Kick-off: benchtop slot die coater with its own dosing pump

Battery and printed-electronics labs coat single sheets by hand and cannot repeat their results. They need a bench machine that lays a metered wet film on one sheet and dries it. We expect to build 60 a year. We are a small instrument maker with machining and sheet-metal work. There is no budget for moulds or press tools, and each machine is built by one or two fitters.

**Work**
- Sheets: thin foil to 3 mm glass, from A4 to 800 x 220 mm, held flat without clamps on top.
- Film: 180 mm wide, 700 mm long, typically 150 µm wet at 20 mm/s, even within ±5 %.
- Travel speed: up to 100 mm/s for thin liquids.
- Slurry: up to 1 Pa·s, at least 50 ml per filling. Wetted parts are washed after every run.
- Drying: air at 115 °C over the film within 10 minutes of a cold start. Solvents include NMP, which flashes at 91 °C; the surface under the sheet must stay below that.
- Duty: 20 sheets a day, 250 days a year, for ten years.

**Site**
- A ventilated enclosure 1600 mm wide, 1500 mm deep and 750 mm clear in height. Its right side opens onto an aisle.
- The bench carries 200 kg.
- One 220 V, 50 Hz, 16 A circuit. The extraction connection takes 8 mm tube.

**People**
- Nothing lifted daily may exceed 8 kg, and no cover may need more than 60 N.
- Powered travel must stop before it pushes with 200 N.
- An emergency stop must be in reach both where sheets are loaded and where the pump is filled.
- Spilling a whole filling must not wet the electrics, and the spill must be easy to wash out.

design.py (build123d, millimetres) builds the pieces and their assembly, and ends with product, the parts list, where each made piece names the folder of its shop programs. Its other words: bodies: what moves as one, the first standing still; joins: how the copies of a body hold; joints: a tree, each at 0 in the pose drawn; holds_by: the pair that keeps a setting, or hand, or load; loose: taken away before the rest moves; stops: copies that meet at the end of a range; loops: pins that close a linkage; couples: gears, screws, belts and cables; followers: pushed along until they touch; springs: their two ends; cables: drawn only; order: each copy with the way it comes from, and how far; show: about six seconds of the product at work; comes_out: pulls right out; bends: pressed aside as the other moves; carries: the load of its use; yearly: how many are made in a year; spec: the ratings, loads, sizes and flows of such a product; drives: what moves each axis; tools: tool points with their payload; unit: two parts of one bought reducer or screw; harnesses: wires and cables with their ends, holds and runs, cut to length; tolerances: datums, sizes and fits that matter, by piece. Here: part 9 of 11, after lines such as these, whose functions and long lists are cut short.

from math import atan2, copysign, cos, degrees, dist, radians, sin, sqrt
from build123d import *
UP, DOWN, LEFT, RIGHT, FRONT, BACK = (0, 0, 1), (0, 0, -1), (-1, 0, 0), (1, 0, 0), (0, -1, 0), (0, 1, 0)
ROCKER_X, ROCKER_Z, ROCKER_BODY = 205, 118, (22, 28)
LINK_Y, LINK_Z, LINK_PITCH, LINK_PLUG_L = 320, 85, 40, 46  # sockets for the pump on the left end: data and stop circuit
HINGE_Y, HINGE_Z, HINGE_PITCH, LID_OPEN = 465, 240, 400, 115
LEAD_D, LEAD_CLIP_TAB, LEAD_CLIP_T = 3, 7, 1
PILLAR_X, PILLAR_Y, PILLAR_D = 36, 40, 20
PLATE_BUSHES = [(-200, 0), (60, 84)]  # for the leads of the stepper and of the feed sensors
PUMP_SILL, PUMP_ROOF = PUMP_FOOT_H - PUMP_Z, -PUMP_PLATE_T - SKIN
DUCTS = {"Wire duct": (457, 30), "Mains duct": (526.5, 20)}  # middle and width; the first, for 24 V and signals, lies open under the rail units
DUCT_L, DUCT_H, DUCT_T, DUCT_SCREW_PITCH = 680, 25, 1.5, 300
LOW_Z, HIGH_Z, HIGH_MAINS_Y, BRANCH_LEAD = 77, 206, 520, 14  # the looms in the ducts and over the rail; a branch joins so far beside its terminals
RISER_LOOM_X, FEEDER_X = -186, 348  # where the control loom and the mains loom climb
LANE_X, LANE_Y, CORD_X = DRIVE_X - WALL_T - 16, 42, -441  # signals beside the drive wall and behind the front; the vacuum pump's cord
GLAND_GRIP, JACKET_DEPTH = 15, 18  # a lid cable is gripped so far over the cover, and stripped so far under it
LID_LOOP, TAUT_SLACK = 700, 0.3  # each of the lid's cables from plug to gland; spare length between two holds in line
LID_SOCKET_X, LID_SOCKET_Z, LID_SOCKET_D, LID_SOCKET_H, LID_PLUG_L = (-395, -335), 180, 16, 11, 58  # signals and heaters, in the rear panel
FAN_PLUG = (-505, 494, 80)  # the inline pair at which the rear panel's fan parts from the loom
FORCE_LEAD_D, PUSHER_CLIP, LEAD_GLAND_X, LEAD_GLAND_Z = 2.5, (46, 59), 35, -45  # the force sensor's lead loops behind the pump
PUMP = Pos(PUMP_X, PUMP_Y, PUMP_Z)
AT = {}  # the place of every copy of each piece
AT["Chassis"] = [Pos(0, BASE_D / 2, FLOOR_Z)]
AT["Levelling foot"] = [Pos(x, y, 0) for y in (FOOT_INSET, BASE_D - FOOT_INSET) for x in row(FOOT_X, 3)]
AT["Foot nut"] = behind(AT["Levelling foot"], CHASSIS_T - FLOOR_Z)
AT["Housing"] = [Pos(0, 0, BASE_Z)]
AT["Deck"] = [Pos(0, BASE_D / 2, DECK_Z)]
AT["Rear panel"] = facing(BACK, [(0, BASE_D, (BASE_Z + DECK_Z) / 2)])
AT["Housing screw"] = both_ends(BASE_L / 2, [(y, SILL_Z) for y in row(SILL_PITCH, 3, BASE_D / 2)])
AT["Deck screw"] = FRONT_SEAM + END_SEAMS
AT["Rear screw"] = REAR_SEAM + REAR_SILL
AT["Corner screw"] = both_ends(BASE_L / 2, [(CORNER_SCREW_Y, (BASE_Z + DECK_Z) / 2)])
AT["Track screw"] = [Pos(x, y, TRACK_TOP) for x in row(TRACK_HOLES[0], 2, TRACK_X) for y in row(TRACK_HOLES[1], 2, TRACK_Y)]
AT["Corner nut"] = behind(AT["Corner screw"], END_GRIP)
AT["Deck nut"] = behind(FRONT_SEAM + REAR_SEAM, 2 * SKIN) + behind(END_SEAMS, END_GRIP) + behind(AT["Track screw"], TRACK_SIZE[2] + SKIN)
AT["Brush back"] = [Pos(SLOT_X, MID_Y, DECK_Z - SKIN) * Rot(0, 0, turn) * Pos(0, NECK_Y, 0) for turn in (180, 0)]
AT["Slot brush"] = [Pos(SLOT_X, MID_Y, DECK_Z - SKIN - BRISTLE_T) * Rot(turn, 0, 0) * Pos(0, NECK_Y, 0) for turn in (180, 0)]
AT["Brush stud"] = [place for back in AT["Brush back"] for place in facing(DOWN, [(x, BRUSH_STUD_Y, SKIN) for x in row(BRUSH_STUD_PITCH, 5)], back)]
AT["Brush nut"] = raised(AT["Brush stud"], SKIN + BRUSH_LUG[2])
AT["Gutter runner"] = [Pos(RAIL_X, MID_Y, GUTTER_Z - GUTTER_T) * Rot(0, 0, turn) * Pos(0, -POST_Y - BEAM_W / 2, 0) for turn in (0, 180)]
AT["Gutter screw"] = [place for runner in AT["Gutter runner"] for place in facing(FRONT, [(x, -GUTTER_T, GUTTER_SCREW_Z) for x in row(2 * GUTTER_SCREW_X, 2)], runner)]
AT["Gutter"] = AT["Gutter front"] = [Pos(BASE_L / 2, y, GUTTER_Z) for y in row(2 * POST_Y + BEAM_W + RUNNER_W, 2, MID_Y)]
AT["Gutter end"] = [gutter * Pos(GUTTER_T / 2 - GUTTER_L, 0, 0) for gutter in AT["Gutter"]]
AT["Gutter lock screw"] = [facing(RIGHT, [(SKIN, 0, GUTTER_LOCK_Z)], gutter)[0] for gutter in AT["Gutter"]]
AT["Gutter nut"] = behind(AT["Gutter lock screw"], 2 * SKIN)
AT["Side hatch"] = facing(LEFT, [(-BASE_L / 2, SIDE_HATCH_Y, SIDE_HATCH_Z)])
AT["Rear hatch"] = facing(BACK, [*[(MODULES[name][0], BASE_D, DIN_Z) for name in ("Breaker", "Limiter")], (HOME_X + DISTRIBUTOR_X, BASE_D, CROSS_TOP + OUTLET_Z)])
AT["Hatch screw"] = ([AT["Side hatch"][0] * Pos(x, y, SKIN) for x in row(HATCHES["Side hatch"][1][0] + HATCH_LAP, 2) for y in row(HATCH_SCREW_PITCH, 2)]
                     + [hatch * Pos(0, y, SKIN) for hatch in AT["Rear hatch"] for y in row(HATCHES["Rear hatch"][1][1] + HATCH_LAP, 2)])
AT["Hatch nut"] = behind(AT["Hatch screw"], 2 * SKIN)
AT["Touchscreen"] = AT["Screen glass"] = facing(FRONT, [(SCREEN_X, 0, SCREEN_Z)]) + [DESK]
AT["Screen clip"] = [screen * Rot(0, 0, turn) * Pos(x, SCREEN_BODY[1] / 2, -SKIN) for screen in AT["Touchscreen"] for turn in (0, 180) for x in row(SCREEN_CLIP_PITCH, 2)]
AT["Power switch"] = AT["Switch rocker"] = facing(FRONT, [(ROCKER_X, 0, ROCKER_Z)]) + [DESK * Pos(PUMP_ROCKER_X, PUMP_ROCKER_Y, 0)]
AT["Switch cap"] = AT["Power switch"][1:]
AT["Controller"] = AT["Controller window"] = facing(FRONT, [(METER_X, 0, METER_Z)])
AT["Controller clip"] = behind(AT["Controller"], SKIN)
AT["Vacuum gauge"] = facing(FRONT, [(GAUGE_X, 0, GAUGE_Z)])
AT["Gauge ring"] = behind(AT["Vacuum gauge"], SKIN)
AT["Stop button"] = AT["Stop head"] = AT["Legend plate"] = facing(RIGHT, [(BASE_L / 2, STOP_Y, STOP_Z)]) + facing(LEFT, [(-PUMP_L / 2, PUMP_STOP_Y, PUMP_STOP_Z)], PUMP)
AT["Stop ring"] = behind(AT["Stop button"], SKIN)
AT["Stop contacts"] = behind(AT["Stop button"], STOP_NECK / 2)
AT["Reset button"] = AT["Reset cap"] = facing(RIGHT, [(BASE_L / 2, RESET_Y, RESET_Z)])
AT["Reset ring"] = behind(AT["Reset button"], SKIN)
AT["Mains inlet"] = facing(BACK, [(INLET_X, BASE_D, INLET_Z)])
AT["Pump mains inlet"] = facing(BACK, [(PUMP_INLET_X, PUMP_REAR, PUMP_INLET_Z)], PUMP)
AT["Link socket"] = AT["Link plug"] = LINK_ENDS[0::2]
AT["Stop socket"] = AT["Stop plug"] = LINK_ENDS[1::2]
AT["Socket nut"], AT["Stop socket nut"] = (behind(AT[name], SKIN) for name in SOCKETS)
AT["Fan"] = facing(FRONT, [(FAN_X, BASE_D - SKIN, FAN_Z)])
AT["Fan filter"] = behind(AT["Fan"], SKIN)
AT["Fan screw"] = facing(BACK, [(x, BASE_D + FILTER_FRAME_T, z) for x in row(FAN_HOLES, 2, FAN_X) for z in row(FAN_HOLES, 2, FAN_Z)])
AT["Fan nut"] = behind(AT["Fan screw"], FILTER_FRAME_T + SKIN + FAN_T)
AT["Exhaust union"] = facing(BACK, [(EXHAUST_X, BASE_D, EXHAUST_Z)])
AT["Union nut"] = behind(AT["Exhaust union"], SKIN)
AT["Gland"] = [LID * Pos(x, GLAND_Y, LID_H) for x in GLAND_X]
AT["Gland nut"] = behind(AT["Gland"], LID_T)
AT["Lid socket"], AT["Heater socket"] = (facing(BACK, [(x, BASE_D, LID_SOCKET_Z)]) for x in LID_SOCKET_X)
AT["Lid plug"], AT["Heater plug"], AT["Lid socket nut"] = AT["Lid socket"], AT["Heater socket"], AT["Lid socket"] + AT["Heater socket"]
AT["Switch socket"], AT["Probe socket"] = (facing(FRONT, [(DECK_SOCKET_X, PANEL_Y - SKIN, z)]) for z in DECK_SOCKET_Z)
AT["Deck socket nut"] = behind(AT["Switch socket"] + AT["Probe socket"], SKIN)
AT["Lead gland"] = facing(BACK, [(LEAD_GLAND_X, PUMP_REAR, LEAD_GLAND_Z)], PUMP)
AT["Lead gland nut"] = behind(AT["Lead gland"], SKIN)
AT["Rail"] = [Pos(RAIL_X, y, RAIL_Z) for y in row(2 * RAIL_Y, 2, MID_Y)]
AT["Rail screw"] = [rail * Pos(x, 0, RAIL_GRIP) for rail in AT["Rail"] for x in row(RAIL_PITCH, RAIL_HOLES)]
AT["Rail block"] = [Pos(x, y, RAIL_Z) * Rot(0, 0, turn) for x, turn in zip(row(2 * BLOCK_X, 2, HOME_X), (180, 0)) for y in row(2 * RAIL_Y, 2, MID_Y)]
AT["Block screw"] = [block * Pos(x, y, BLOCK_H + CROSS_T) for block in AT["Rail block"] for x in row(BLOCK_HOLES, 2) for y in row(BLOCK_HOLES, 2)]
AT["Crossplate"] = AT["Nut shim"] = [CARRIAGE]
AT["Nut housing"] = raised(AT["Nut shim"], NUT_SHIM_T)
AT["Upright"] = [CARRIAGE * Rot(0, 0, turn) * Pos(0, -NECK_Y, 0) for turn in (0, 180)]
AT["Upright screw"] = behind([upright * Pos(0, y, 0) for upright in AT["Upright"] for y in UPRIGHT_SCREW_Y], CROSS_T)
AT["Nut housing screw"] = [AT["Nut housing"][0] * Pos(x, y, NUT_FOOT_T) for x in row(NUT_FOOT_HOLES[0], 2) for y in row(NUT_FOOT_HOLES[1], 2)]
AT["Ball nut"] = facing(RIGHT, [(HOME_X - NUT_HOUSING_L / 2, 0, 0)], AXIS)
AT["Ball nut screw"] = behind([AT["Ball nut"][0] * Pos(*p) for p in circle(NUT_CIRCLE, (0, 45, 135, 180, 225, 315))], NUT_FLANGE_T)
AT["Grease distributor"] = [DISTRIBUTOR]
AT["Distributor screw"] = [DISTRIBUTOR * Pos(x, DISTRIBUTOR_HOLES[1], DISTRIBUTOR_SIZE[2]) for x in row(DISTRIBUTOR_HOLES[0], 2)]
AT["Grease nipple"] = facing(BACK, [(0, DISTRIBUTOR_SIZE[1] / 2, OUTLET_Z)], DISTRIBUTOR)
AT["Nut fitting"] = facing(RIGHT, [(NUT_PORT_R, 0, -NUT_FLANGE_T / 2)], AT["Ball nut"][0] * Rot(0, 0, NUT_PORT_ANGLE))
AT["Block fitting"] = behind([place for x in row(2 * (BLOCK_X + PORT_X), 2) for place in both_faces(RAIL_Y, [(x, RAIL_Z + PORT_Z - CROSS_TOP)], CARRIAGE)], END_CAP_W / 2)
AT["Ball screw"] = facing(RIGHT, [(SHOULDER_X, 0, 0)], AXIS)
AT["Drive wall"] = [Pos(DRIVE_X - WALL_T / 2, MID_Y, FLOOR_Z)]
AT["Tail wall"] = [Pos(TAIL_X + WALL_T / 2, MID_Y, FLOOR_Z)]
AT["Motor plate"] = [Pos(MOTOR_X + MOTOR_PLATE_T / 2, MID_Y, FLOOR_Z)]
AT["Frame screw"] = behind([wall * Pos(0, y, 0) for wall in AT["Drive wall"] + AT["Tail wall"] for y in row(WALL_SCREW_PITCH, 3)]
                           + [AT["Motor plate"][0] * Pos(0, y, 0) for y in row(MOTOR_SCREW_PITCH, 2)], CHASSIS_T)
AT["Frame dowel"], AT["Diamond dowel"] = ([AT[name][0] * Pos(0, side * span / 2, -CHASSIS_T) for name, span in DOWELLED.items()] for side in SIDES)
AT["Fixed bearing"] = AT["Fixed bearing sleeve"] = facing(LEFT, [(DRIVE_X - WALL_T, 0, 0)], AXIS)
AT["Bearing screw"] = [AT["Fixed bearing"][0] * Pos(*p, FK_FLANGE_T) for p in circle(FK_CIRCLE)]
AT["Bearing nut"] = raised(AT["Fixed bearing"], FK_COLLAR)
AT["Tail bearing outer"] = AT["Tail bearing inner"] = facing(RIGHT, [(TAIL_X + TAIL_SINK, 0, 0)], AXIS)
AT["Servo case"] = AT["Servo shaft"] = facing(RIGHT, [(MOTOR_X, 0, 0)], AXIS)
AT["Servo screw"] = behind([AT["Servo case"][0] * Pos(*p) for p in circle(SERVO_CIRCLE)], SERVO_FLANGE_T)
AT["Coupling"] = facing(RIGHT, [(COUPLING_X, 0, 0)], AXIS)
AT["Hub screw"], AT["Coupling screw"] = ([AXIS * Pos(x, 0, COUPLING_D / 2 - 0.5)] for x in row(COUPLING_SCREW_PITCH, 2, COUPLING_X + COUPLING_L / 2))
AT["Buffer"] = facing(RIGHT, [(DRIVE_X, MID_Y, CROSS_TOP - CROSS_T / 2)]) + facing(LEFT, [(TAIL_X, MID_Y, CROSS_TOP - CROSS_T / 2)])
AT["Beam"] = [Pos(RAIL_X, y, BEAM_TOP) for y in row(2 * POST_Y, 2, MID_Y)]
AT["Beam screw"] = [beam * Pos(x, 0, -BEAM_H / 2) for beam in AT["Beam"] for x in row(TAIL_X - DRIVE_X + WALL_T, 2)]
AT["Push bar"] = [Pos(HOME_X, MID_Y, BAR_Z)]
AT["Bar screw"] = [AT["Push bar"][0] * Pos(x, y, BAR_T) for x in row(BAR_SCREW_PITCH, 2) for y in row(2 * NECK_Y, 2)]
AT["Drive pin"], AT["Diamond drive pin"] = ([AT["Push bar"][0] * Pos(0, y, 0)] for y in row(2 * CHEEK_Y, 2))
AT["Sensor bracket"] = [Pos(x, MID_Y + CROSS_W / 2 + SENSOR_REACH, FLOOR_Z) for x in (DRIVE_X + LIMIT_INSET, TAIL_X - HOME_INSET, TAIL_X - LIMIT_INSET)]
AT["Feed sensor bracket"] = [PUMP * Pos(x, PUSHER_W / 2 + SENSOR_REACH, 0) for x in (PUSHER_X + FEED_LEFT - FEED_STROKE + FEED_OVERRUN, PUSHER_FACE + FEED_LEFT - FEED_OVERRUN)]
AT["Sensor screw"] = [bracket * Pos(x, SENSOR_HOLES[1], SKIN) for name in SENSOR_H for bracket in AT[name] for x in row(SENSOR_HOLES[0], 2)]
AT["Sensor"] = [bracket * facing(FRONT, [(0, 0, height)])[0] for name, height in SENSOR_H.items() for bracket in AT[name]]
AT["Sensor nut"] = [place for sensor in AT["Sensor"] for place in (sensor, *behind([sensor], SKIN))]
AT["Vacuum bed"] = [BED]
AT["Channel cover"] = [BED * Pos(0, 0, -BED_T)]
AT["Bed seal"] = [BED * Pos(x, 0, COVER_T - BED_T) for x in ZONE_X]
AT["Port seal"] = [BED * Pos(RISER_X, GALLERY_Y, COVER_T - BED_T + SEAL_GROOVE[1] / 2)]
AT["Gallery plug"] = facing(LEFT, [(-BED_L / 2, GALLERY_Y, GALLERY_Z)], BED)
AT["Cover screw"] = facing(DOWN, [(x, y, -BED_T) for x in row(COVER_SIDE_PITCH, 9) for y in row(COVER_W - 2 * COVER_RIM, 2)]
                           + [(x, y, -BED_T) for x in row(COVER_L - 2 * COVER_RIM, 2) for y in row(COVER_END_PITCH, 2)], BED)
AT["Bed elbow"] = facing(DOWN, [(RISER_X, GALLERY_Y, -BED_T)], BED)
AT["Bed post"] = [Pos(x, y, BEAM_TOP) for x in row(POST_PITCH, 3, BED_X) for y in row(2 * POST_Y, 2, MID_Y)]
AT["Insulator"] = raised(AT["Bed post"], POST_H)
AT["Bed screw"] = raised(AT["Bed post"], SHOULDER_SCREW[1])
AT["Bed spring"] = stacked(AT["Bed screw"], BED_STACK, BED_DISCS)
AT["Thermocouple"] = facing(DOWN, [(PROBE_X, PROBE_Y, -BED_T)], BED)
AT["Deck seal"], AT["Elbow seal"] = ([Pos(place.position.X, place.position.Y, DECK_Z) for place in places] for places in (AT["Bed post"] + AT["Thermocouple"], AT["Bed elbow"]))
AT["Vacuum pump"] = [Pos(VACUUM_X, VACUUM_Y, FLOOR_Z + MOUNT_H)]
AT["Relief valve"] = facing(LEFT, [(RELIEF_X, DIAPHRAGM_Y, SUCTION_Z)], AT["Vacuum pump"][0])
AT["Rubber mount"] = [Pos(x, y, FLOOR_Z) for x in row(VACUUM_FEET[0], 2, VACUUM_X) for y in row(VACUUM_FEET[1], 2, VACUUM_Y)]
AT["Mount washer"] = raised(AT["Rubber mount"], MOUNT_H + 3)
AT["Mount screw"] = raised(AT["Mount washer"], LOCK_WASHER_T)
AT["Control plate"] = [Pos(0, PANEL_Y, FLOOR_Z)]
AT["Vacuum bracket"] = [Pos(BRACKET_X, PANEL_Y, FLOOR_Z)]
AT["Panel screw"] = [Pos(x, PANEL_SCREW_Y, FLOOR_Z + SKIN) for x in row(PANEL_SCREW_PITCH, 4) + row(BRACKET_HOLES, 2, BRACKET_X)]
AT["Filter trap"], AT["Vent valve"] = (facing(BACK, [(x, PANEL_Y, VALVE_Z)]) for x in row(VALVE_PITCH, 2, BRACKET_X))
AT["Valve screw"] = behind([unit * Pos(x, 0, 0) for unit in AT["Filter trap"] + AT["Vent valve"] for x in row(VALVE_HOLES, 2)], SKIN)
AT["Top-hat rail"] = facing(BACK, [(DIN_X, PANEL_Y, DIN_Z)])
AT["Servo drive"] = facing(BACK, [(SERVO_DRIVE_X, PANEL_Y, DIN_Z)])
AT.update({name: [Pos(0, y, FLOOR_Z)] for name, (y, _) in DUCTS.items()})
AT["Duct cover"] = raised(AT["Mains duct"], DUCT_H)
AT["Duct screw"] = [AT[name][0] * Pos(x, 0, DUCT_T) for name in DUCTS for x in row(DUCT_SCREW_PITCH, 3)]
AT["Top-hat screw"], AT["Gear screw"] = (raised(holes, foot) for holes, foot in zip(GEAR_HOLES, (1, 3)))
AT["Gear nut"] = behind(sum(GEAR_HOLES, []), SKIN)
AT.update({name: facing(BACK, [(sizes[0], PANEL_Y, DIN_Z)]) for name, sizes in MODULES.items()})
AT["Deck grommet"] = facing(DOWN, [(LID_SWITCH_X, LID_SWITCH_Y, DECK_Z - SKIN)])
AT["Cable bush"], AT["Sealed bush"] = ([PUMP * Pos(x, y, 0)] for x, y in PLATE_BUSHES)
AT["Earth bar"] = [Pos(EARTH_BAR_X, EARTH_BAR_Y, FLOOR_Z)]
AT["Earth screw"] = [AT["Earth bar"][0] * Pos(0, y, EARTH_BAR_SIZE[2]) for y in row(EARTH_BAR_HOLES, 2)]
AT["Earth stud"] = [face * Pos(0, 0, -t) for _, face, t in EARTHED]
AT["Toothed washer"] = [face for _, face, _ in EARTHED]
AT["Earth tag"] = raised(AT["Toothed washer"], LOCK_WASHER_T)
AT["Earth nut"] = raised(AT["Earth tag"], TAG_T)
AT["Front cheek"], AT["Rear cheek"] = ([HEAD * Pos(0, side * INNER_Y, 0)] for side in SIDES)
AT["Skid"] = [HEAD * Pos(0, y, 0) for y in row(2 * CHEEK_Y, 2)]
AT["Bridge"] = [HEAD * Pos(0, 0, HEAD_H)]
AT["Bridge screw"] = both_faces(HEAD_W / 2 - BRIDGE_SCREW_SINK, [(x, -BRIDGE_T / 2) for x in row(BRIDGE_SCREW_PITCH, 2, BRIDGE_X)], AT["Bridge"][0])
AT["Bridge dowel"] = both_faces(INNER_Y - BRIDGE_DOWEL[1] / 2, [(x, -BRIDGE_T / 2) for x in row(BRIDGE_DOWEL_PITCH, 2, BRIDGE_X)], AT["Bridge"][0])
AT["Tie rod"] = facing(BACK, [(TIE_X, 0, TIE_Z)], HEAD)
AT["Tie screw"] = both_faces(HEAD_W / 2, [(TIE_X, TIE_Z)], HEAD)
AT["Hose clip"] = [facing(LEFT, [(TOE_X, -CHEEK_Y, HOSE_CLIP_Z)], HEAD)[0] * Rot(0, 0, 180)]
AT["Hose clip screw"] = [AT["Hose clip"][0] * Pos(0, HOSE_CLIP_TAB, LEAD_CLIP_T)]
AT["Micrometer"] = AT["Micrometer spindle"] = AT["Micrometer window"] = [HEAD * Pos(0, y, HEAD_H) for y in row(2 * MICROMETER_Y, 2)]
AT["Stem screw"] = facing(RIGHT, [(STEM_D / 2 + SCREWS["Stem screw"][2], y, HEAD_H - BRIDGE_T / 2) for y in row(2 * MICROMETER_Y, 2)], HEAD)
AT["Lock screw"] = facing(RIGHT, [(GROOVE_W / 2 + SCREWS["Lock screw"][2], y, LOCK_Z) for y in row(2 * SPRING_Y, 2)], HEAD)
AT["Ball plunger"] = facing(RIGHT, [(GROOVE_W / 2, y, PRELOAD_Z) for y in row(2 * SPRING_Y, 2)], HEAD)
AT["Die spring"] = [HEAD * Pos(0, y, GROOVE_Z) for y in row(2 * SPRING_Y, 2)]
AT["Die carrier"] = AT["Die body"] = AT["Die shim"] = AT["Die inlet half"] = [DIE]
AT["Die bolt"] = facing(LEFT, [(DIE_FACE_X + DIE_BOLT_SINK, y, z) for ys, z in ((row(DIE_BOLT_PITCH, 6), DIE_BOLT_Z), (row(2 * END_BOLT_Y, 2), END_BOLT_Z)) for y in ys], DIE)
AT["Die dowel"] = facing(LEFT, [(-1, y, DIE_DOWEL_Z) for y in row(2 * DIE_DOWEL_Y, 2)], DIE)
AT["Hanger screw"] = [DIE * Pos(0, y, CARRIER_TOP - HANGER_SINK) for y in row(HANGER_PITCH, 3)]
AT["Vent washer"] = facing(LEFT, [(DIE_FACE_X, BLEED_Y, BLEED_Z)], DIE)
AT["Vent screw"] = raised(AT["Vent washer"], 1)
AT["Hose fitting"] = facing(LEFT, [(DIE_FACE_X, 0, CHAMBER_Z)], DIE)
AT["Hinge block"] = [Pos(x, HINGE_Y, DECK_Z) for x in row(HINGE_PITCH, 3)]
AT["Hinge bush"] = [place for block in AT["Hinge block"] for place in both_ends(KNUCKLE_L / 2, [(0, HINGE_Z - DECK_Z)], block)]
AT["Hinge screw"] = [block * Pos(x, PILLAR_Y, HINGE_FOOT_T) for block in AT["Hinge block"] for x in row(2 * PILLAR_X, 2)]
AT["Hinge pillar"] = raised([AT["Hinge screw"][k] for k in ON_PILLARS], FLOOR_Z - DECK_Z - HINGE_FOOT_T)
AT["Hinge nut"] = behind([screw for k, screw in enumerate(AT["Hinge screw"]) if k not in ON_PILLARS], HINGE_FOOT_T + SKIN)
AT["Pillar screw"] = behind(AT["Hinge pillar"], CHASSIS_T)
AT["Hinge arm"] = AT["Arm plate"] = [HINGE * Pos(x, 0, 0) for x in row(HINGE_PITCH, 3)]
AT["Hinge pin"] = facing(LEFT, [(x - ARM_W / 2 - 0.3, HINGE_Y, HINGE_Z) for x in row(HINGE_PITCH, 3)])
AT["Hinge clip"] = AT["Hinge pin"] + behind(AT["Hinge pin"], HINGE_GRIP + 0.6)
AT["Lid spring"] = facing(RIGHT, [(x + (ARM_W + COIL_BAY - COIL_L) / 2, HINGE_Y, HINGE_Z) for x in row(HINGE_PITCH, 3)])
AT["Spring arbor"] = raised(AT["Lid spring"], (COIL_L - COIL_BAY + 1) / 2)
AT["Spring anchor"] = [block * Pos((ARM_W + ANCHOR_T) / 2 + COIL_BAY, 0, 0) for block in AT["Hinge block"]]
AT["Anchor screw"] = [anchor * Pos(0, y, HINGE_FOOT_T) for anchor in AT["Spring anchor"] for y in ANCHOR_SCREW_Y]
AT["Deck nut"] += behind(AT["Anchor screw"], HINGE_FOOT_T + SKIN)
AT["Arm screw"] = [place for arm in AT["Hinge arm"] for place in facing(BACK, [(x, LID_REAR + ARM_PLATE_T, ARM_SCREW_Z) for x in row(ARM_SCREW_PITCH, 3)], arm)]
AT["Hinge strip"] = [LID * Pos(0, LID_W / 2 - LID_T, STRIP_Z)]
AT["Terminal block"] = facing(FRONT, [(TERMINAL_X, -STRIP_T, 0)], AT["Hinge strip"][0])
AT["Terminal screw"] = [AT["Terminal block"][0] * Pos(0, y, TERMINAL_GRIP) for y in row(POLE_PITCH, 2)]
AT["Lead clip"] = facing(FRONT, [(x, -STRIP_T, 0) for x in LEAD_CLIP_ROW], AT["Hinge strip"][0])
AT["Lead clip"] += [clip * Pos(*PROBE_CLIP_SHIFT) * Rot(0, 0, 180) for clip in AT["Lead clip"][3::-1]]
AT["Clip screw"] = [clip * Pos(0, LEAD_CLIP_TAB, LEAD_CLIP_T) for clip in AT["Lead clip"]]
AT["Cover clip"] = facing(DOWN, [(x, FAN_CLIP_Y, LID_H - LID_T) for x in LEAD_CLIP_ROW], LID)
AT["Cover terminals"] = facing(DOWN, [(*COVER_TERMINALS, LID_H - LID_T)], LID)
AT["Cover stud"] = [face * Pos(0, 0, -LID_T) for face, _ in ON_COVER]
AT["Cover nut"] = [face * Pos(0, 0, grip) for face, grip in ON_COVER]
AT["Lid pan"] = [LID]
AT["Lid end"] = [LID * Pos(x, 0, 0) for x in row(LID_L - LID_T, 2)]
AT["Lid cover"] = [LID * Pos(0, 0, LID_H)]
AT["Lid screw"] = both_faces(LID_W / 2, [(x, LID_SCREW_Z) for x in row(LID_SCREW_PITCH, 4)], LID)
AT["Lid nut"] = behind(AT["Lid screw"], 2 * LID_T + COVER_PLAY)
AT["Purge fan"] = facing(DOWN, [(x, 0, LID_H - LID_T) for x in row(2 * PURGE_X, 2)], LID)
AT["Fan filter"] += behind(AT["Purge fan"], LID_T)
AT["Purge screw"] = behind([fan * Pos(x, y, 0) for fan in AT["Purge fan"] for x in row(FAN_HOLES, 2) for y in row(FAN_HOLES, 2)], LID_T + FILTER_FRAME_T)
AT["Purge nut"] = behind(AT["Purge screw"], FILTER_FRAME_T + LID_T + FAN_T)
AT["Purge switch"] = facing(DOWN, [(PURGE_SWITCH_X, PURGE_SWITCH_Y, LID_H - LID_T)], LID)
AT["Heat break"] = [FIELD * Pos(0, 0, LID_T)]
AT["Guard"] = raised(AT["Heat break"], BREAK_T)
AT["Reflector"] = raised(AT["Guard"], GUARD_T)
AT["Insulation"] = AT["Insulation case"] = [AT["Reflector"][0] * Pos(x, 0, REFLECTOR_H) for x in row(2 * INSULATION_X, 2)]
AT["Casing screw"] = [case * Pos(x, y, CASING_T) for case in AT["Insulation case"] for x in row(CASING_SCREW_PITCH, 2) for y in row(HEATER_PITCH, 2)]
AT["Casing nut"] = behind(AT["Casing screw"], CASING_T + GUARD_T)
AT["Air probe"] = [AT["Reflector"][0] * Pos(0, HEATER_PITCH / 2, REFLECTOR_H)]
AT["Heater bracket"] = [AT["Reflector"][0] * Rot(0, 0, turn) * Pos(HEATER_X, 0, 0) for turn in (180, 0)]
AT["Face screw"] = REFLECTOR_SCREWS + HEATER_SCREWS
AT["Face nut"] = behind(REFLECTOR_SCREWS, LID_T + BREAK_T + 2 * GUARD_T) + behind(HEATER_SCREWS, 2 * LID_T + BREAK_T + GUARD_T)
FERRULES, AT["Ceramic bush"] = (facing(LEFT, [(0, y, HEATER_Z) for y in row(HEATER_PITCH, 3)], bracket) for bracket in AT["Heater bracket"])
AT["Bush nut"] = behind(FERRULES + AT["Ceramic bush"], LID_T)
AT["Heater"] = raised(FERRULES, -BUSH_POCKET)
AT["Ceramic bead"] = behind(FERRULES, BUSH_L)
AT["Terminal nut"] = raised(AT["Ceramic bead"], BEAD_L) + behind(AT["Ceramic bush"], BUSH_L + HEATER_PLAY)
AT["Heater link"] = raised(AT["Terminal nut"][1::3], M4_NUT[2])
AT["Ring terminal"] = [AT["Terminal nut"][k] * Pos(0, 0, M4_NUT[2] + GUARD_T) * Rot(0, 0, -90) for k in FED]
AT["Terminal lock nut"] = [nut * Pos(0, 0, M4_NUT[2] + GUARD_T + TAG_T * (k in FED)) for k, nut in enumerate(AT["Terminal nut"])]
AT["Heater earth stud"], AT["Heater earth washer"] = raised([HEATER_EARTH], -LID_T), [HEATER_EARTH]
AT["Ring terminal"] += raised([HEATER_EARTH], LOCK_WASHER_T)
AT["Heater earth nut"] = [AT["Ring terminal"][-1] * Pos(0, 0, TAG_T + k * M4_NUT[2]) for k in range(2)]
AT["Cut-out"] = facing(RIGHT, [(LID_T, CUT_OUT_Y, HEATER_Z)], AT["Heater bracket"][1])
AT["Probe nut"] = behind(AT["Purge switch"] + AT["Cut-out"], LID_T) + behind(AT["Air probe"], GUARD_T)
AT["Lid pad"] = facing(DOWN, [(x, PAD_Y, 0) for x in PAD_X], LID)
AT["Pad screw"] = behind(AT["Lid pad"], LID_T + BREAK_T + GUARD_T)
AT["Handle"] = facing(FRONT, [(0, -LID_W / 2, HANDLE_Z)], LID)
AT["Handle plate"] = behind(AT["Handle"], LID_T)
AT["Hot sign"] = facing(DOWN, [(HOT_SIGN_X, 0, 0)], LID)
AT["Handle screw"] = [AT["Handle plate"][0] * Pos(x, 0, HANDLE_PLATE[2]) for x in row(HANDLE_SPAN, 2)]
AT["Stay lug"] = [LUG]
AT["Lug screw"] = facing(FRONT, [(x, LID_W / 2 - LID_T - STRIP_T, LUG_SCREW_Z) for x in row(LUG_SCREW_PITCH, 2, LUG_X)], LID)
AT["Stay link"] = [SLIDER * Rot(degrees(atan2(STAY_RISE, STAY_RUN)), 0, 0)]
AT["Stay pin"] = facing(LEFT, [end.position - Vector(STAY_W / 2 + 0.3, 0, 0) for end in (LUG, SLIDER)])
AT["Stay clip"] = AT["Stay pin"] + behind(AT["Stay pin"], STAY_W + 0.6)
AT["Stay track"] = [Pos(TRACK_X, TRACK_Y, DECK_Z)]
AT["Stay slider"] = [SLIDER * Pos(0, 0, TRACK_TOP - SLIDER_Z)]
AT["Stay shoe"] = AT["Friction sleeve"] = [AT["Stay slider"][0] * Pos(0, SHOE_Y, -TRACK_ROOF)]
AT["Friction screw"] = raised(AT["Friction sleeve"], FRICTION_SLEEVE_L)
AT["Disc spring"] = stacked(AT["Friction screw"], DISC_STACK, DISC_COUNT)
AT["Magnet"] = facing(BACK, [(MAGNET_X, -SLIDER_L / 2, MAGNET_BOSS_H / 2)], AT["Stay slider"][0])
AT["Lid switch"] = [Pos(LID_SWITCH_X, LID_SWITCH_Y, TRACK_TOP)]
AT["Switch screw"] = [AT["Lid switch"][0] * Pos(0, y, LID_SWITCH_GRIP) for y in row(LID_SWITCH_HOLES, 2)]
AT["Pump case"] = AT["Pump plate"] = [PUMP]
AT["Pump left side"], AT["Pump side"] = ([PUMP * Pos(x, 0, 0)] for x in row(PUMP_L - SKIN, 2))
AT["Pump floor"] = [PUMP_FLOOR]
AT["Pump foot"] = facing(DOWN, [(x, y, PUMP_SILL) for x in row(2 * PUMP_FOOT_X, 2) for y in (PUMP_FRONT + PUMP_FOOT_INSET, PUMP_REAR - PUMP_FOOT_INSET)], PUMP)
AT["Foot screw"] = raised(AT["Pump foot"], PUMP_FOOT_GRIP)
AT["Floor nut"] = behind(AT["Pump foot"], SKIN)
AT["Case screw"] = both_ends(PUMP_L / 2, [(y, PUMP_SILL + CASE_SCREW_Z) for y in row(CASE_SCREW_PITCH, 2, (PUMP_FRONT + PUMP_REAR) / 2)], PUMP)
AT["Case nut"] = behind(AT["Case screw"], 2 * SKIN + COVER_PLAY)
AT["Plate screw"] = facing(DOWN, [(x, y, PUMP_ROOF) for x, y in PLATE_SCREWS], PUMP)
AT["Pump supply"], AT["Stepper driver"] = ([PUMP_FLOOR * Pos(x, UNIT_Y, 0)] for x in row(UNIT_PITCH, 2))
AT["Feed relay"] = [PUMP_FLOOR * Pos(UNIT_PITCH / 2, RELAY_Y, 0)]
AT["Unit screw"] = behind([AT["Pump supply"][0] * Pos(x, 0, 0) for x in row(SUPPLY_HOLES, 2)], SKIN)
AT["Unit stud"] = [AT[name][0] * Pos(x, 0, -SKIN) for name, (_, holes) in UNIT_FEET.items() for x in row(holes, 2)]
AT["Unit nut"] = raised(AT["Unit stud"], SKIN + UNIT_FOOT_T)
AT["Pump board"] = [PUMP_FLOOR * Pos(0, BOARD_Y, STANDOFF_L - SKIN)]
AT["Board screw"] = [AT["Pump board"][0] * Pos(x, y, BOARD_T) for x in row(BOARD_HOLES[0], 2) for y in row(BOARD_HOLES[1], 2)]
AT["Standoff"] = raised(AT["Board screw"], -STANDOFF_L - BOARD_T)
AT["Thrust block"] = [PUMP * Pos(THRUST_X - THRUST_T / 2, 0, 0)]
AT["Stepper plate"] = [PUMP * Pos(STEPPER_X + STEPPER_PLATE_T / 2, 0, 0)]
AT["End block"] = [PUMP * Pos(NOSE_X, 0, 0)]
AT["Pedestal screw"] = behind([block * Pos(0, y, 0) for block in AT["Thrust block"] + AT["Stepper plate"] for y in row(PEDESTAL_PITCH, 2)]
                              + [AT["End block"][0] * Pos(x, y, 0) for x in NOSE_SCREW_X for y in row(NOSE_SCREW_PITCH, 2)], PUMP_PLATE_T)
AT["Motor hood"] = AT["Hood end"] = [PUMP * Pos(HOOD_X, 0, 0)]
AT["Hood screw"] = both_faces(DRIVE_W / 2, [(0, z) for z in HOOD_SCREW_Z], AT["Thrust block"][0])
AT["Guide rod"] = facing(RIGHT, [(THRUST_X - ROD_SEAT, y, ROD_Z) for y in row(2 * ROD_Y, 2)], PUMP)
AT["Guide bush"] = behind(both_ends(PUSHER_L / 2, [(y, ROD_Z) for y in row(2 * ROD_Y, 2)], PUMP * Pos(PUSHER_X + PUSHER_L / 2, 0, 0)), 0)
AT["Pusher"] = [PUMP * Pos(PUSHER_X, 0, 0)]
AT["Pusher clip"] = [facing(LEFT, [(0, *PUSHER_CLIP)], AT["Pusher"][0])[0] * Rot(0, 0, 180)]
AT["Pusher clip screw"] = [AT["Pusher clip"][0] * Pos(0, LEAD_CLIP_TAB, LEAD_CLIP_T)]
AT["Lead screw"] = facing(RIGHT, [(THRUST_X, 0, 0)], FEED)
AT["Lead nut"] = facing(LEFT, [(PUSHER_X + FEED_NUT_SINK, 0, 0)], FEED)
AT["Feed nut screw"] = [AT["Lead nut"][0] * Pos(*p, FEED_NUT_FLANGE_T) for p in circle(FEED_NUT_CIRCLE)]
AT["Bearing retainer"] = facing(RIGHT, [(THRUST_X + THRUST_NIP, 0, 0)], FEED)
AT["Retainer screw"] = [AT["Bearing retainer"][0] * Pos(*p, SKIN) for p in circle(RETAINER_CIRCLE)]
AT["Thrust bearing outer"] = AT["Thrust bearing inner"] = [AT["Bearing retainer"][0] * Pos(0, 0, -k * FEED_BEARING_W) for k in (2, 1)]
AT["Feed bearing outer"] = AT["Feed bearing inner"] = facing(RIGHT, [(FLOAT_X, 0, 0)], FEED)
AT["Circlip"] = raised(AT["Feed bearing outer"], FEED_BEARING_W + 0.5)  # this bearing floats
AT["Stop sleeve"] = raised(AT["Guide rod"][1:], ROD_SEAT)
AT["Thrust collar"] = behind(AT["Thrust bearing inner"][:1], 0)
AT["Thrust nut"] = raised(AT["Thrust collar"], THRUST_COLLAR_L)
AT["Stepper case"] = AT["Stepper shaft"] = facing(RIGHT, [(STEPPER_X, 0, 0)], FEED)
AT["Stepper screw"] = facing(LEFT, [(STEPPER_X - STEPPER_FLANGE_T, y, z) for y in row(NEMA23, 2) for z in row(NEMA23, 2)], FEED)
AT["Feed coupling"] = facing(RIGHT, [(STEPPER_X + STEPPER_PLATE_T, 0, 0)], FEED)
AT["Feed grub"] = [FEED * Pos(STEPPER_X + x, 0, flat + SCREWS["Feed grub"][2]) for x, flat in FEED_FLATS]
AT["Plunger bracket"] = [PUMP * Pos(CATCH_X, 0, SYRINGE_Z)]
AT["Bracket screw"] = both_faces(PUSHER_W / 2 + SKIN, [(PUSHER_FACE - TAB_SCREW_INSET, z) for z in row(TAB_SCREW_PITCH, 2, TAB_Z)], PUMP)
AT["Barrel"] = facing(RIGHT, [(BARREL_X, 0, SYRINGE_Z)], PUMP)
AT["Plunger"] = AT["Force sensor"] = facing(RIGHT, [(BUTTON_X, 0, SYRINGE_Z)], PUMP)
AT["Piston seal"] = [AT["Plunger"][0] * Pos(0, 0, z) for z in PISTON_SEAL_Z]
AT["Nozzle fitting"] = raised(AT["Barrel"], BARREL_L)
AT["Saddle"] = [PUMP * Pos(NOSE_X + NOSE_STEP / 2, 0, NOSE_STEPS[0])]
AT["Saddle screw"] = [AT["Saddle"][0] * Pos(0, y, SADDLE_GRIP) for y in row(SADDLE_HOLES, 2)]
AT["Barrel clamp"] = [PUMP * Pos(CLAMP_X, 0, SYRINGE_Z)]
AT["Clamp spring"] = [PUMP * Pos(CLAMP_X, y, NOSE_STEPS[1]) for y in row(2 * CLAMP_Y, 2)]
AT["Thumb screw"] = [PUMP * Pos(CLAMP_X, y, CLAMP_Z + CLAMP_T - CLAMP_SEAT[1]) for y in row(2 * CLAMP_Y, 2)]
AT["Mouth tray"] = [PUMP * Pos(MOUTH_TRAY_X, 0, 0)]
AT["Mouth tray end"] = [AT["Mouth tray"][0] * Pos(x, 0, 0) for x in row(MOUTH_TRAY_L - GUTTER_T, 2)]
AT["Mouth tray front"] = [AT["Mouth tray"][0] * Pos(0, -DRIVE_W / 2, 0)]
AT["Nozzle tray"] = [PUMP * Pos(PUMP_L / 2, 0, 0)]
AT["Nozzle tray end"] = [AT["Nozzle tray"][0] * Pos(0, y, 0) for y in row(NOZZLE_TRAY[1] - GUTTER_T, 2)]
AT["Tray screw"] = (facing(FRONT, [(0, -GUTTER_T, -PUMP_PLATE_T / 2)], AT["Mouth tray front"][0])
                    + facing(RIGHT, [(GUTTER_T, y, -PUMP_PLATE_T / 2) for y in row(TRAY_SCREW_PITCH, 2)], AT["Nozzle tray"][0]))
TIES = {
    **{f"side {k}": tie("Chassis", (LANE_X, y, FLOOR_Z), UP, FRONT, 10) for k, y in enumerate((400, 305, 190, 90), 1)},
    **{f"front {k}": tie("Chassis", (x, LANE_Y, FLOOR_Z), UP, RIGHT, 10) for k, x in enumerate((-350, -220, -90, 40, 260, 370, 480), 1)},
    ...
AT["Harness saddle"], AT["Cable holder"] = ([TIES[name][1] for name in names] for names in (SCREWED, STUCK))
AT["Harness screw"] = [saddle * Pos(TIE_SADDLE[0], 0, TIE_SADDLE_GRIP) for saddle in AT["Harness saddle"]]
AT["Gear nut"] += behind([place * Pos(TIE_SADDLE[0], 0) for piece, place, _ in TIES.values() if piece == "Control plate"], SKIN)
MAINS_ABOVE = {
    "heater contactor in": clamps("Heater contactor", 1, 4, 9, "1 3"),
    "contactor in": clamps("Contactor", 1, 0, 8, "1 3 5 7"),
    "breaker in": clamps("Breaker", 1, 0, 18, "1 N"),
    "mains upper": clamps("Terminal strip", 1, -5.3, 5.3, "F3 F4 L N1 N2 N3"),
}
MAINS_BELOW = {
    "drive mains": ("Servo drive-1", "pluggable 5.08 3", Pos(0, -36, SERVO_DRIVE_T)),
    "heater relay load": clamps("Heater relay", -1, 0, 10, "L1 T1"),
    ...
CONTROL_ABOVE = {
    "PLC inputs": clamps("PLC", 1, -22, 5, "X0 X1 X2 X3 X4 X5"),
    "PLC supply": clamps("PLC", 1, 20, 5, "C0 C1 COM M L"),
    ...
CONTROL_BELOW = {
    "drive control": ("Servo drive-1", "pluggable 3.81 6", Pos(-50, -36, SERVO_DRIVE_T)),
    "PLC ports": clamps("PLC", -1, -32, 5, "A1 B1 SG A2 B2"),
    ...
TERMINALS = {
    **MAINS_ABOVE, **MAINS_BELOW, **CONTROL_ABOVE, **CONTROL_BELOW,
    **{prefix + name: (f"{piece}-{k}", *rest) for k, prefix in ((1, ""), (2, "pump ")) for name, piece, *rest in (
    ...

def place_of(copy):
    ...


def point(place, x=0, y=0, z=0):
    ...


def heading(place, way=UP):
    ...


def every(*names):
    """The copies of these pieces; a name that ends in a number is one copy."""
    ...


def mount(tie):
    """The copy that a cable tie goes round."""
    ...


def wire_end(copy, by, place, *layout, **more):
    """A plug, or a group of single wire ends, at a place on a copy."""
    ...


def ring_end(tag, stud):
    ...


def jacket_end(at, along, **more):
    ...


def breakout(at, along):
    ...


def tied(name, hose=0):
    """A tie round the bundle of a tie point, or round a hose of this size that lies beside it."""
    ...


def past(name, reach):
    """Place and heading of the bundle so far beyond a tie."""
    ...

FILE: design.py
def gripped(copy, height, along, **more):
    return {"by": copy, "at": point(place_of(copy), z=height), "along": heading(place_of(copy), along), **more}


(SIGNAL_Y, SIGNAL_W), (MAINS_Y, _) = DUCTS.values()
RAIL_LOOM_Y, BUSH_X, BUSH_Y = tied("rail 1")["at"][1], *PLATE_BUSHES[1]
STUDS = ("housing stud", "deck stud", "panel stud", "pan stud 1", "pan stud 2", "pan stud 3", "cover stud", "case stud 1", "case stud 2", "case stud 3", "floor stud")
ENDS = {
    **{name: wire_end(*group) for name, group in TERMINALS.items()},
    **{name: ring_end(tag, stud) for name, tag, stud in zip(STUDS, every("Earth tag"), every("Earth stud"))},
    **{name: ring_end(tag, stud) for name, tag, stud in zip(("heaters left", "heaters right", "frame stud"), every("Ring terminal"), ("Heater-1", "Heater-1", "Heater earth stud-1"))},
    **{name: wire_end(copy.replace("plug", "socket"), by, Pos(0, 0, length), drawn=copy) for name, copy, by, length in (
        ("lid plug", "Lid plug-1", "M12 8", LID_PLUG_L), ("heater plug", "Heater plug-1", "M12 power 3", LID_PLUG_L),
        ("link plug", "Link plug-1", "M12 5", LINK_PLUG_L), ("pump link plug", "Link plug-2", "M12 5", LINK_PLUG_L),
        ("stop plug", "Stop plug-1", "M8 4", LINK_PLUG_L), ("pump stop plug", "Stop plug-2", "M8 4", LINK_PLUG_L))},
    **{f"J{k}": {"board": "Pump board-1", "ref": f"J{k}"} for k in (1, 3, 4, 5, 6, 7, 8, 9)},
    "fan socket": {"by": "JST SM 2", "at": FAN_PLUG, "out": RIGHT, "row": BACK, "mates": "Fan lead.fan plug"},
    "fan plug": {"by": "JST SM 2", "at": FAN_PLUG, "out": LEFT, "row": BACK, "mates": "Control.fan socket"},
    "cord jacket": jacket_end((-100, MAINS_Y, LOW_Z), RIGHT),
    **{f"{name} jackets": jacket_end((x, SIGNAL_Y, LOW_Z), RIGHT) for name, x in (("mouth", -335), ("left", -185), ("middle", 0), ("right", 270))},
    "controller jackets": jacket_end(*past("front 4", 25)),
    "stop jacket": jacket_end(*past("stop 2", 30)),
    **{name: jacket_end(point(gland, z=-JACKET_DEPTH), heading(gland, DOWN), body="lid") for name, gland in zip(("signal jacket", "heater jacket"), AT["Gland"])},
}
ENDS["J6"]["keyed"], ENDS["J7"]["keyed"] = "white housing, marked FULL", "red housing, marked EMPTY"
for name in ("heater plug", "lid plug"):  # once the lid hangs on its hinges
    ENDS[name]["after"] = ENDS[name]["drawn"]
for name in ("switch plug", "driver motor", "J6", "J7", "J9"):  # put on once their leads are through a grommet or gland
    ENDS[name]["fitted_in_place"] = True
HOLDS = {
    **{name: tied(name) for name in TIES},
    **{f"hose {name}": tied(name, hose=4) for name in ("side 1", "side 2", "side 3", "side 4", "front 1", "front 2")},
    **{copy: gripped(copy, LEAD_CLIP_T + LEAD_D / 2, RIGHT) for copy in every("Lead clip", "Cover clip")},
    **{copy: gripped(copy, GLAND_GRIP, UP, after="Lid screw-1") for copy in every("Gland")},  # the cables slide in them until the cover is on
    "pusher clip": gripped("Pusher clip-1", LEAD_CLIP_T + FORCE_LEAD_D / 2, RIGHT),
    "lead gland": gripped("Lead gland-1", 10, UP),
    **{name: {"tie": f"Hinge pillar-{k}", "at": [place_of(f"Hinge pillar-{k}").position.X + x, HINGE_Y + PILLAR_Y + y, z], "along": UP} for name, k, x, y, z in (
        ("feeder pillar", 4, -15, 0, 165), ("earth pillar", 4, 12, 0, 140), ("heater pillar", 2, 14, 0, 104), ("signal pillar", 2, -13, 0, 118), ("gauge pillar", 1, 0, -12, 140))},
    "vacuum fork": breakout((-455, 478, 85), LEFT),
    "heater fork": breakout((10 - DUCT_L / 2, MAINS_Y, LOW_Z), RIGHT),
    "feeder fork": breakout((395, 515, LOW_Z), (1, -1, 0)),
    **{f"{name} fork": breakout(*past(hold, reach)) for name, hold, reach in (
        ("inlet", "feeder", 22), ("rocker", "front 5", -30), ("link", "side 1", 20), ("sensor", "right", 32),
        ("supply", "pump mains 1", -30), ("board", "feed sensors", 17), ("pump link", "pump link 1", 20), ("floor", "floor 1", 22), ("relay", "floor 2", 27))},
    "bush fork": breakout(point(PUMP, BUSH_X, BUSH_Y, PUMP_ROOF - 10), DOWN),
}


def off(name, reach, *shift):
    """A point so far out of an end or along a hold, and shifted from there."""
    item = ENDS.get(name) or HOLDS[name]
    return point(Pos(Vector(item["at"]) + Vector(item.get("out") or item["along"]).normalized() * reach), *shift)


def free(*way, **more):
    """A run that hangs free: ends and holds, each with the length to the next, and points that it is led by."""
    return {"via": [list(item) if isinstance(item, tuple) else item for item in way], **more}


def taut(*holds):
    """Holds in a straight line, with the lengths between them."""
    return [*[part for near, far in zip(holds, holds[1:]) for part in (near, round(dist(off(near, 0), off(far, 0)) + TAUT_SLACK, 1))], holds[-1]]


def dressed(*way, **more):
    """A run that is bent by hand along its points, which give its length; from one hold to the next it goes straight."""
    parts = []
    for item, following in zip(way, way[1:]):
        parts += [item, 0] if isinstance(item, str) else [item]
        if isinstance(item, str) and isinstance(following, str):
            parts.append([round((near + far) / 2, 2) for near, far in zip(off(item, 0), off(following, 0))])
    return free(*parts, way[-1], dressed=True, **more)


def drop(name, y, z):
    """From a rail unit's terminals to the line of their loom; mains wires that start over the signal duct slant across its edge."""
    x, depth, height = off(name, 20)
    if name in MAINS_BELOW and depth < SIGNAL_Y + SIGNAL_W / 2 + 3:
        return [off(name, 16), (x, y - 26, z), (x, y, z)]
    return [*([(x, depth, height)] if ENDS[name]["out"][1] else []), (x, depth, z), *([(x, y, z)] if abs(depth - y) > BRANCH_LEAD else [])]


def loom(ends, y, z, stations, duct=None):
    """A loom along x through these stations, with a branch to each end; also adds its forks to HOLDS."""
    forks = {f"{name} fork": breakout((ENDS[name]["at"][0] + BRANCH_LEAD, y, z), RIGHT) for name in ends}
    HOLDS.update(forks)
    stations = sorted([*forks, *stations], key=lambda name: off(name, 0))
    return [dressed(*stations, **({"in": duct} if duct else {})), *[dressed(name, *drop(name, y, z), f"{name} fork") for name in ends]]


def wires(size, *rows):
    """Single wires of one size: net, from, to, colour, amps."""
    return [[net, start, end, f"{size} {colour}", *amps] for net, start, end, colour, *amps in rows]


def cable(kind, d, start, end, *cores):
    """A cable that is jacketed from end to end; cores: net, pin, pin, colour, amps."""
    return [{"kind": kind, "d": d, "from": start, "to": end, **({"cores": [list(core) for core in cores]} if cores else {})}]


def stripped(kind, d, size, start, end, *cores):
    """A cable whose jacket reaches from start to end, and whose cores go on from there: net, first terminal, last terminal, colour, amps."""
    inside, tails = [], []
    for net, first_pin, last_pin, *rest in cores:
        group, pin = first_pin.split(".")
        core = f"{group} {pin}"
        inside.append((net, pin if group == start else core, core, *rest))
        tails += [(net, f"{end}.{core}", last_pin, *rest)] + [(net, first_pin, f"{start}.{core}", *rest)] * (group != start)
    return cable(kind, d, start, end, *inside) + wires(size, *tails)


def harness(name, after, runs, *groups):
    named, items = {item for way in runs for item in way["via"] if isinstance(item, str)}, sum(groups, [])
    return {"name": name, "after": after, "runs": runs,
            "ends": {key: end for key, end in ENDS.items() if key in named}, "holds": {key: hold for key, hold in HOLDS.items() if key in named},
            "wires": [item for item in items if isinstance(item, list)], "cables": [item for item in items if isinstance(item, dict)]}


def lead(name, after, way, net, size, *amps):
    """A single wire."""
    return harness(name, after, [way], [[net, way["via"][0] + ".1", way["via"][-1] + ".1", size, *amps]])


def line(name, after, way, kind, d, *cores):
    """A single cable or hose."""
    return harness(name, after, [way], cable(kind, d, way["via"][0], way["via"][-1], *cores))


# Supplies: 220 V 50 Hz, 11.3 A, by the coater's 16 A inlet, breaker and rocker switch; 24 V 2.5 A from the rail supply, its 0 V earthed at the control terminals;
#   220 V 0.5 A by the pump's own inlet with its 2 A fuse, and its switch; 24 V 3 A from the pump supply. Both cords are detachable.
# Fused terminals guard the 0.75 mm2 branches: F1 T2A rail supply, F2 T1A controller, F3 T2A vacuum pump, F4 T4A servo drive.
# Servo 200 W: servo drive behind the contactor, pulses from the PLC; the drive trips at a torque that gives 150 N at the push bar.
# Heaters 3 x 650 W, 8.9 A: contactor, both poles of the heater contactor, heater relay, heater cable, terminal block, cut-out and two links.
#   The controller reads the air probe over the guard, and pulses the heater relay. The cut-out opens only if the air fails.
# Lid switch: two channels to the lid relay, which tells the PLC and feeds the heater contactor's coil through four contacts: the purge switch; the PLC's,
#   after 30 s of purge; the controller's alarm, 10 K over its set point; and the limiter, which reads the thermocouple in the bed and latches at 90 C.
# Two purge fans: 24 V from the run-on module, by the lid's signal cable, whenever the machine is on and for 2 min after; the heaters are then under 250 C.
# Vacuum pump 60 W: pump relay. Vent valve and fan: 24 V, from PLC and supply.
# Two stop buttons, the pump's by the stop link: in series on two channels to the safety relay, which feeds the contactor's coil and, by two cores
#   of the data link, the feed relay's. It closes only on the reset button; PLC and pump board read it, end their cycles, and wait for a new start.
# Three travel sensors: PLC inputs. Touchscreen and the data link's other three cores: RS-485.
# Stepper, 2.8 A at most: stepper driver behind the feed relay, pulses from the pump board, which reads two sensors and the force sensor, and serves
#   the pump's touchscreen. At 370 N on the plunger, 6 bar, it stops and backs off.
# Earth: from each inlet to a stud on every painted case and on the heaters' frame, which holds their sheaths; in the coater by the earth bar.
#   The sheet round each stud is masked for coating. At the coater's inlet the earth wire has the most slack, and lets go last.
# Control terminals: P are bridged at 24 V and M at 0 V; T1 goes through to T2, and T3 to T4; E earth the screens.
BASE_WIRED, COVER_WIRED, PAN_WIRED, CASE_WIRED, FLOOR_WIRED = "Stop contacts-1", "Cover nut-1", "Lug screw-1", "Lead gland nut-1", mount("floor 1")
PE, HOT_LEAD = "green-yellow", "1.5 mm2 PTFE"
STOP_NETS, LID_CHANNELS, M8_COLOURS = ("STOP A2", "STOP A3", "STOP B2", "STOP B3"), ("S11", "S12", "S21", "S22"), ("brown", "white", "blue", "black")  # from pin 1
LINK_NETS, LINK_COLOURS = ("GND", "FEED", "0V", "LINK_A", "LINK_B"), ("grey", "brown", "white", "green", "yellow")
MAINS_RUNS = [
    # Under and over the rail
    *loom(MAINS_BELOW, MAINS_Y, LOW_Z, ["cord jacket", "heater fork"], "Mains duct-1"),
    *loom(list(MAINS_ABOVE)[1:], HIGH_MAINS_Y, HIGH_Z + 4, []),
    dressed("heater contactor in", *drop("heater contactor in", HIGH_MAINS_Y, HIGH_Z + 4), "contactor in fork", cover="ties"),
    dressed("mains upper fork", (FEEDER_X + 2, HIGH_MAINS_Y, HIGH_Z + 4), off("feeder pillar", 15), "feeder pillar", off("feeder pillar", -30),
            (FEEDER_X, 522, 104), (371, 522, 82), "feeder fork"),
    # To the inlet, and along the tail wall to the front
    dressed("earth terminals fork", off("feeder fork", -16), "feeder fork", off("feeder", -20, 0, 4, 0), "feeder", "inlet fork"),
    free("inlet fork", 125, off("inlet", 45, 15, 0, -15), "inlet"),
    dressed("inlet fork", off("inlet fork", 14), off("earth bar 1", 40), "earth bar 1"),
    dressed("inlet fork", off("inlet fork", 25), off("wall 1", -95), "wall 1", off("wall 1", 30), off("wall 2", -40), "wall 2", off("wall 2", 25), off("wall 3", -70), "wall 3",
            off("wall 3", 45), off("front 7", 30), "front 7", "front 6", "front 5", "rocker fork", cover="braid"),
    dressed("rocker fork", off("rocker", 26, 0, 0, LOW_Z - ROCKER_Z), off("rocker", 26), "rocker"),
    dressed("rocker fork", off("rocker fork", -55), off("controller supply", 18), "controller supply"),
    # To the heater socket and the vacuum pump
    dressed("heater fork", off("heater fork", -22), off("heater pillar", -18), "heater pillar", cover="sleeve"),
    dressed("heater pillar", off("heater pillar", 16), off("heater socket", 18, 26, 0, -30), off("heater socket", 20), "heater socket", cover="sleeve"),
    free(*taut("heater fork", "cord"), 85, off("cord", 50), "cord turn", 96.5, *taut("cord 1", "cord 2"), 140, off("vacuum pump", 24, 0, 30, -18), "vacuum pump"),
]
CONTROL_RUNS = [
    # Under and over the rail
    *loom(CONTROL_BELOW, SIGNAL_Y, LOW_Z, [f"{name} jackets" for name in ("mouth", "left", "middle", "right")], "Wire duct-1"),
    *loom(list(CONTROL_ABOVE)[:-1], RAIL_LOOM_Y, HIGH_Z, [f"rail {k}" for k in (1, 2, 3, 4)]),
    dressed("safety relay upper", *drop("safety relay upper", RAIL_LOOM_Y, HIGH_Z), "limiter supply fork"),
    dressed("left jackets", (RISER_LOOM_X + 10, SIGNAL_Y, LOW_Z + 5), (RISER_LOOM_X, SIGNAL_Y, 105), (RISER_LOOM_X, RAIL_LOOM_Y, HIGH_Z), "rail 1"),
    # Beside the drive wall to the front and the links
    dressed("mouth jackets", (LANE_X, SIGNAL_Y, LOW_Z), "side 1", "link fork", "side 2", "side 3", "side 4", (LANE_X, LANE_Y, LOW_Z), "front 1", "front 2", "front 3", "front 4", "controller jackets"),
    dressed("controller jackets", off("controller jackets", 16), off("controller", 30), "controller"),
    dressed("front 2", off("front 2", 25), off("screen", 50), "screen"),
    free("link fork", 130, off("link", -55, 0, 20, 10), "link"),
    dressed("link", off("link socket", 20), "link socket"),
    dressed("link fork", off("stop link", -65, 0, 0, 16), "stop link", off("stop socket", 20), "stop socket"),
    # Left rear corner
    dressed("mouth jackets", off("mouth jackets", -25), off("left sensor", 20), "left sensor"),
    dressed("mouth jackets", off("mouth jackets", -25), off("signal pillar", -24, 0, -15, -6), off("signal pillar", -16), "signal pillar", cover="sleeve"),
    free("signal pillar", 115, off("lid socket", 32, 0, 0, -12), "lid socket", cover="sleeve"),
    dressed("mouth jackets", off("mouth jackets", -15), off("vacuum set", -18), "vacuum set", "vacuum fork"),
    dressed("vacuum fork", off("vacuum fork", 14), off("valve", 25), "valve"),
    dressed("vacuum fork", off("vacuum fork", 10), off("fan socket", 22), "fan socket"),
    *[dressed("vacuum fork", off("vacuum fork", 44), off(name, reach), name) for name, reach in (("switch socket", 30), ("probe socket", 20))],
    # Right end
    dressed("right jackets", "right", "sensor fork"),
    *[dressed("sensor fork", off("sensor fork", 18), off(name, reach), name) for name, reach in (("home sensor", 16), ("right sensor", 22))],
    dressed("sensor fork", off("sensor fork", 22), off("stop 1", -88, 5, 0, 0), off("stop 1", -30, 5, 0, 0), "stop 1", "stop 2", "stop jacket"),
    dressed("stop jacket", off("stop jacket", 12), off("stop button", 22, 0, 28, 0), off("stop button", 22), "stop button"),
    dressed("stop jacket", off("stop jacket", 12), off("reset", -35), "reset", off("reset", 35), off("reset", 55, -5, 0, -5),
            off("reset button", 22, 0, 0, 12), off("reset button", 12), "reset button", cover="sleeve"),
]
HARNESSES = [
    # Base: mains lie in the rear duct and go to the front by the right end; 24 V and signals lie in the front duct and go by the left end
    harness("Mains", BASE_WIRED, MAINS_RUNS,
            wires("2.5 mm2", ("L IN", "inlet.L", "breaker in.1", "brown", 11.3), ("N IN", "inlet.N", "breaker in.N", "blue", 11.3),
                  ("L BREAKER", "breaker out.2", "rocker.1", "brown", 11.3), ("N BREAKER", "breaker out.N", "rocker.4", "blue", 11.3),
                  ("L", "rocker.2", "mains lower.L", "brown", 11.3), ("N", "rocker.5", "mains lower.N1", "blue", 11.3),
                  ("L", "mains upper.L", "contactor in.1", "brown", 8.9), ("N", "mains upper.N1", "contactor in.3", "blue", 8.9),
                  ("L RUN", "contactor out.2", "heater contactor in.1", "brown", 8.9), ("N RUN", "contactor out.4", "heater contactor in.3", "blue", 8.9),
                  ("L SHUT", "heater contactor out.2", "heater relay load.L1", "brown", 8.9), ("PE", "earth bar 1.1", "earth terminals.4", PE)),
            wires("1.5 mm2 silicone", ("L HEAT", "heater relay load.T1", "heater socket.1", "brown", 8.9), ("N HEAT", "heater contactor out.4", "heater socket.3", "blue", 8.9),
                  ("PE", "earth terminals.3", "heater socket.PE", PE)),
            wires("0.75 mm2", ("L F1", "mains lower.F1", "supply in.L", "brown", 0.5), ("N", "mains lower.N2", "supply in.N", "blue", 0.5),
                  ("L F2", "mains lower.F2", "controller supply.L", "brown", 0.03), ("N", "mains upper.N3", "controller supply.N", "blue", 0.03),
                  ("L F3", "mains upper.F3", "pump relay contact.11", "brown", 0.4),
                  ("L F4", "mains upper.F4", "contactor in.5", "brown", 1.5), ("N", "mains upper.N2", "contactor in.7", "blue", 1.5),
                  ("L DRIVE", "contactor out.6", "drive mains.1", "brown", 1.5), ("N DRIVE", "contactor out.8", "drive mains.2", "blue", 1.5)),
            wires("1.5 mm2", ("PE", "earth terminals.2", "drive mains.3", PE)),
            stripped("3x0.75 cable", 6.2, "0.75 mm2", "vacuum pump", "cord jacket", ("L VACUUM", "vacuum pump.1", "pump relay contact.14", "brown", 0.4),
                     ("N", "vacuum pump.2", "mains lower.N3", "blue", 0.4), ("PE", "vacuum pump.3", "earth terminals.1", PE))),
    harness("Control", BASE_WIRED, CONTROL_RUNS,
            wires("0.75 mm2", ("+24V", "supply out.P1", "control upper.P1", "red", 1.5), ("0V", "supply out.M1", "control upper.M1", "black", 1.5),
                  ("+24V", "supply out.P2", "run-on in.P", "red", 0.8), ("0V", "supply out.M2", "run-on in.M", "black", 0.8)),

            wires("0.5 mm2",
                  *[("+24V", f"control upper.P{k}", pin, "red", amps) for k, (pin, amps) in enumerate((
                      ("PLC supply.L", 0.25), ("PLC supply.C0", 0.03), ("lid relay upper.A1", 0.1), ("lid relay upper.13", 0.2), ("pump relay coil.A1", 0.03),
                      ("limiter supply.A1", 0.13), ("safety relay upper.A1", 0.1), ("safety relay upper.13", 0.2), ("safety relay upper.23", 0.03)), 2)],
                  *[("0V", f"control upper.M{k}", pin, "black", amps) for k, (pin, amps) in enumerate((
                      ("PLC supply.M", 0.25), ("PLC supply.C1", 0.02), ("PLC supply.COM", 0.2), ("lid relay upper.A2", 0.1), ("heater contactor upper.A2", 0.2),
                      ("contactor upper.A2", 0.2), ("limiter supply.A2", 0.13), ("safety relay upper.A2", 0.1)), 2)],
                  *[(net, start, end, "violet", amps) for net, start, end, amps in (
                      ("RUN", "safety relay lower.14", "contactor lower.A1", 0.2), ("NO STOP", "safety relay upper.Y32", "PLC inputs.X4", 0.01),
                      ("LID SHUT", "lid relay upper.Y32", "PLC inputs.X5", 0.01), ("VACUUM", "PLC outputs.Y4", "pump relay coil.A2", 0.03),
                      ("MIRROR 1", "lid relay upper.S33", "heater contactor upper.21", 0.02), ("MIRROR 2", "heater contactor upper.22", "lid relay upper.S34", 0.02),
                      ("PERMIT 5", "limiter lower.14", "heater contactor lower.A1", 0.2))],
                  ("+24V", "control lower.P1", "valve.1", "red", 0.13), ("VENT", "PLC outputs.Y3", "valve.2", "violet", 0.13)),
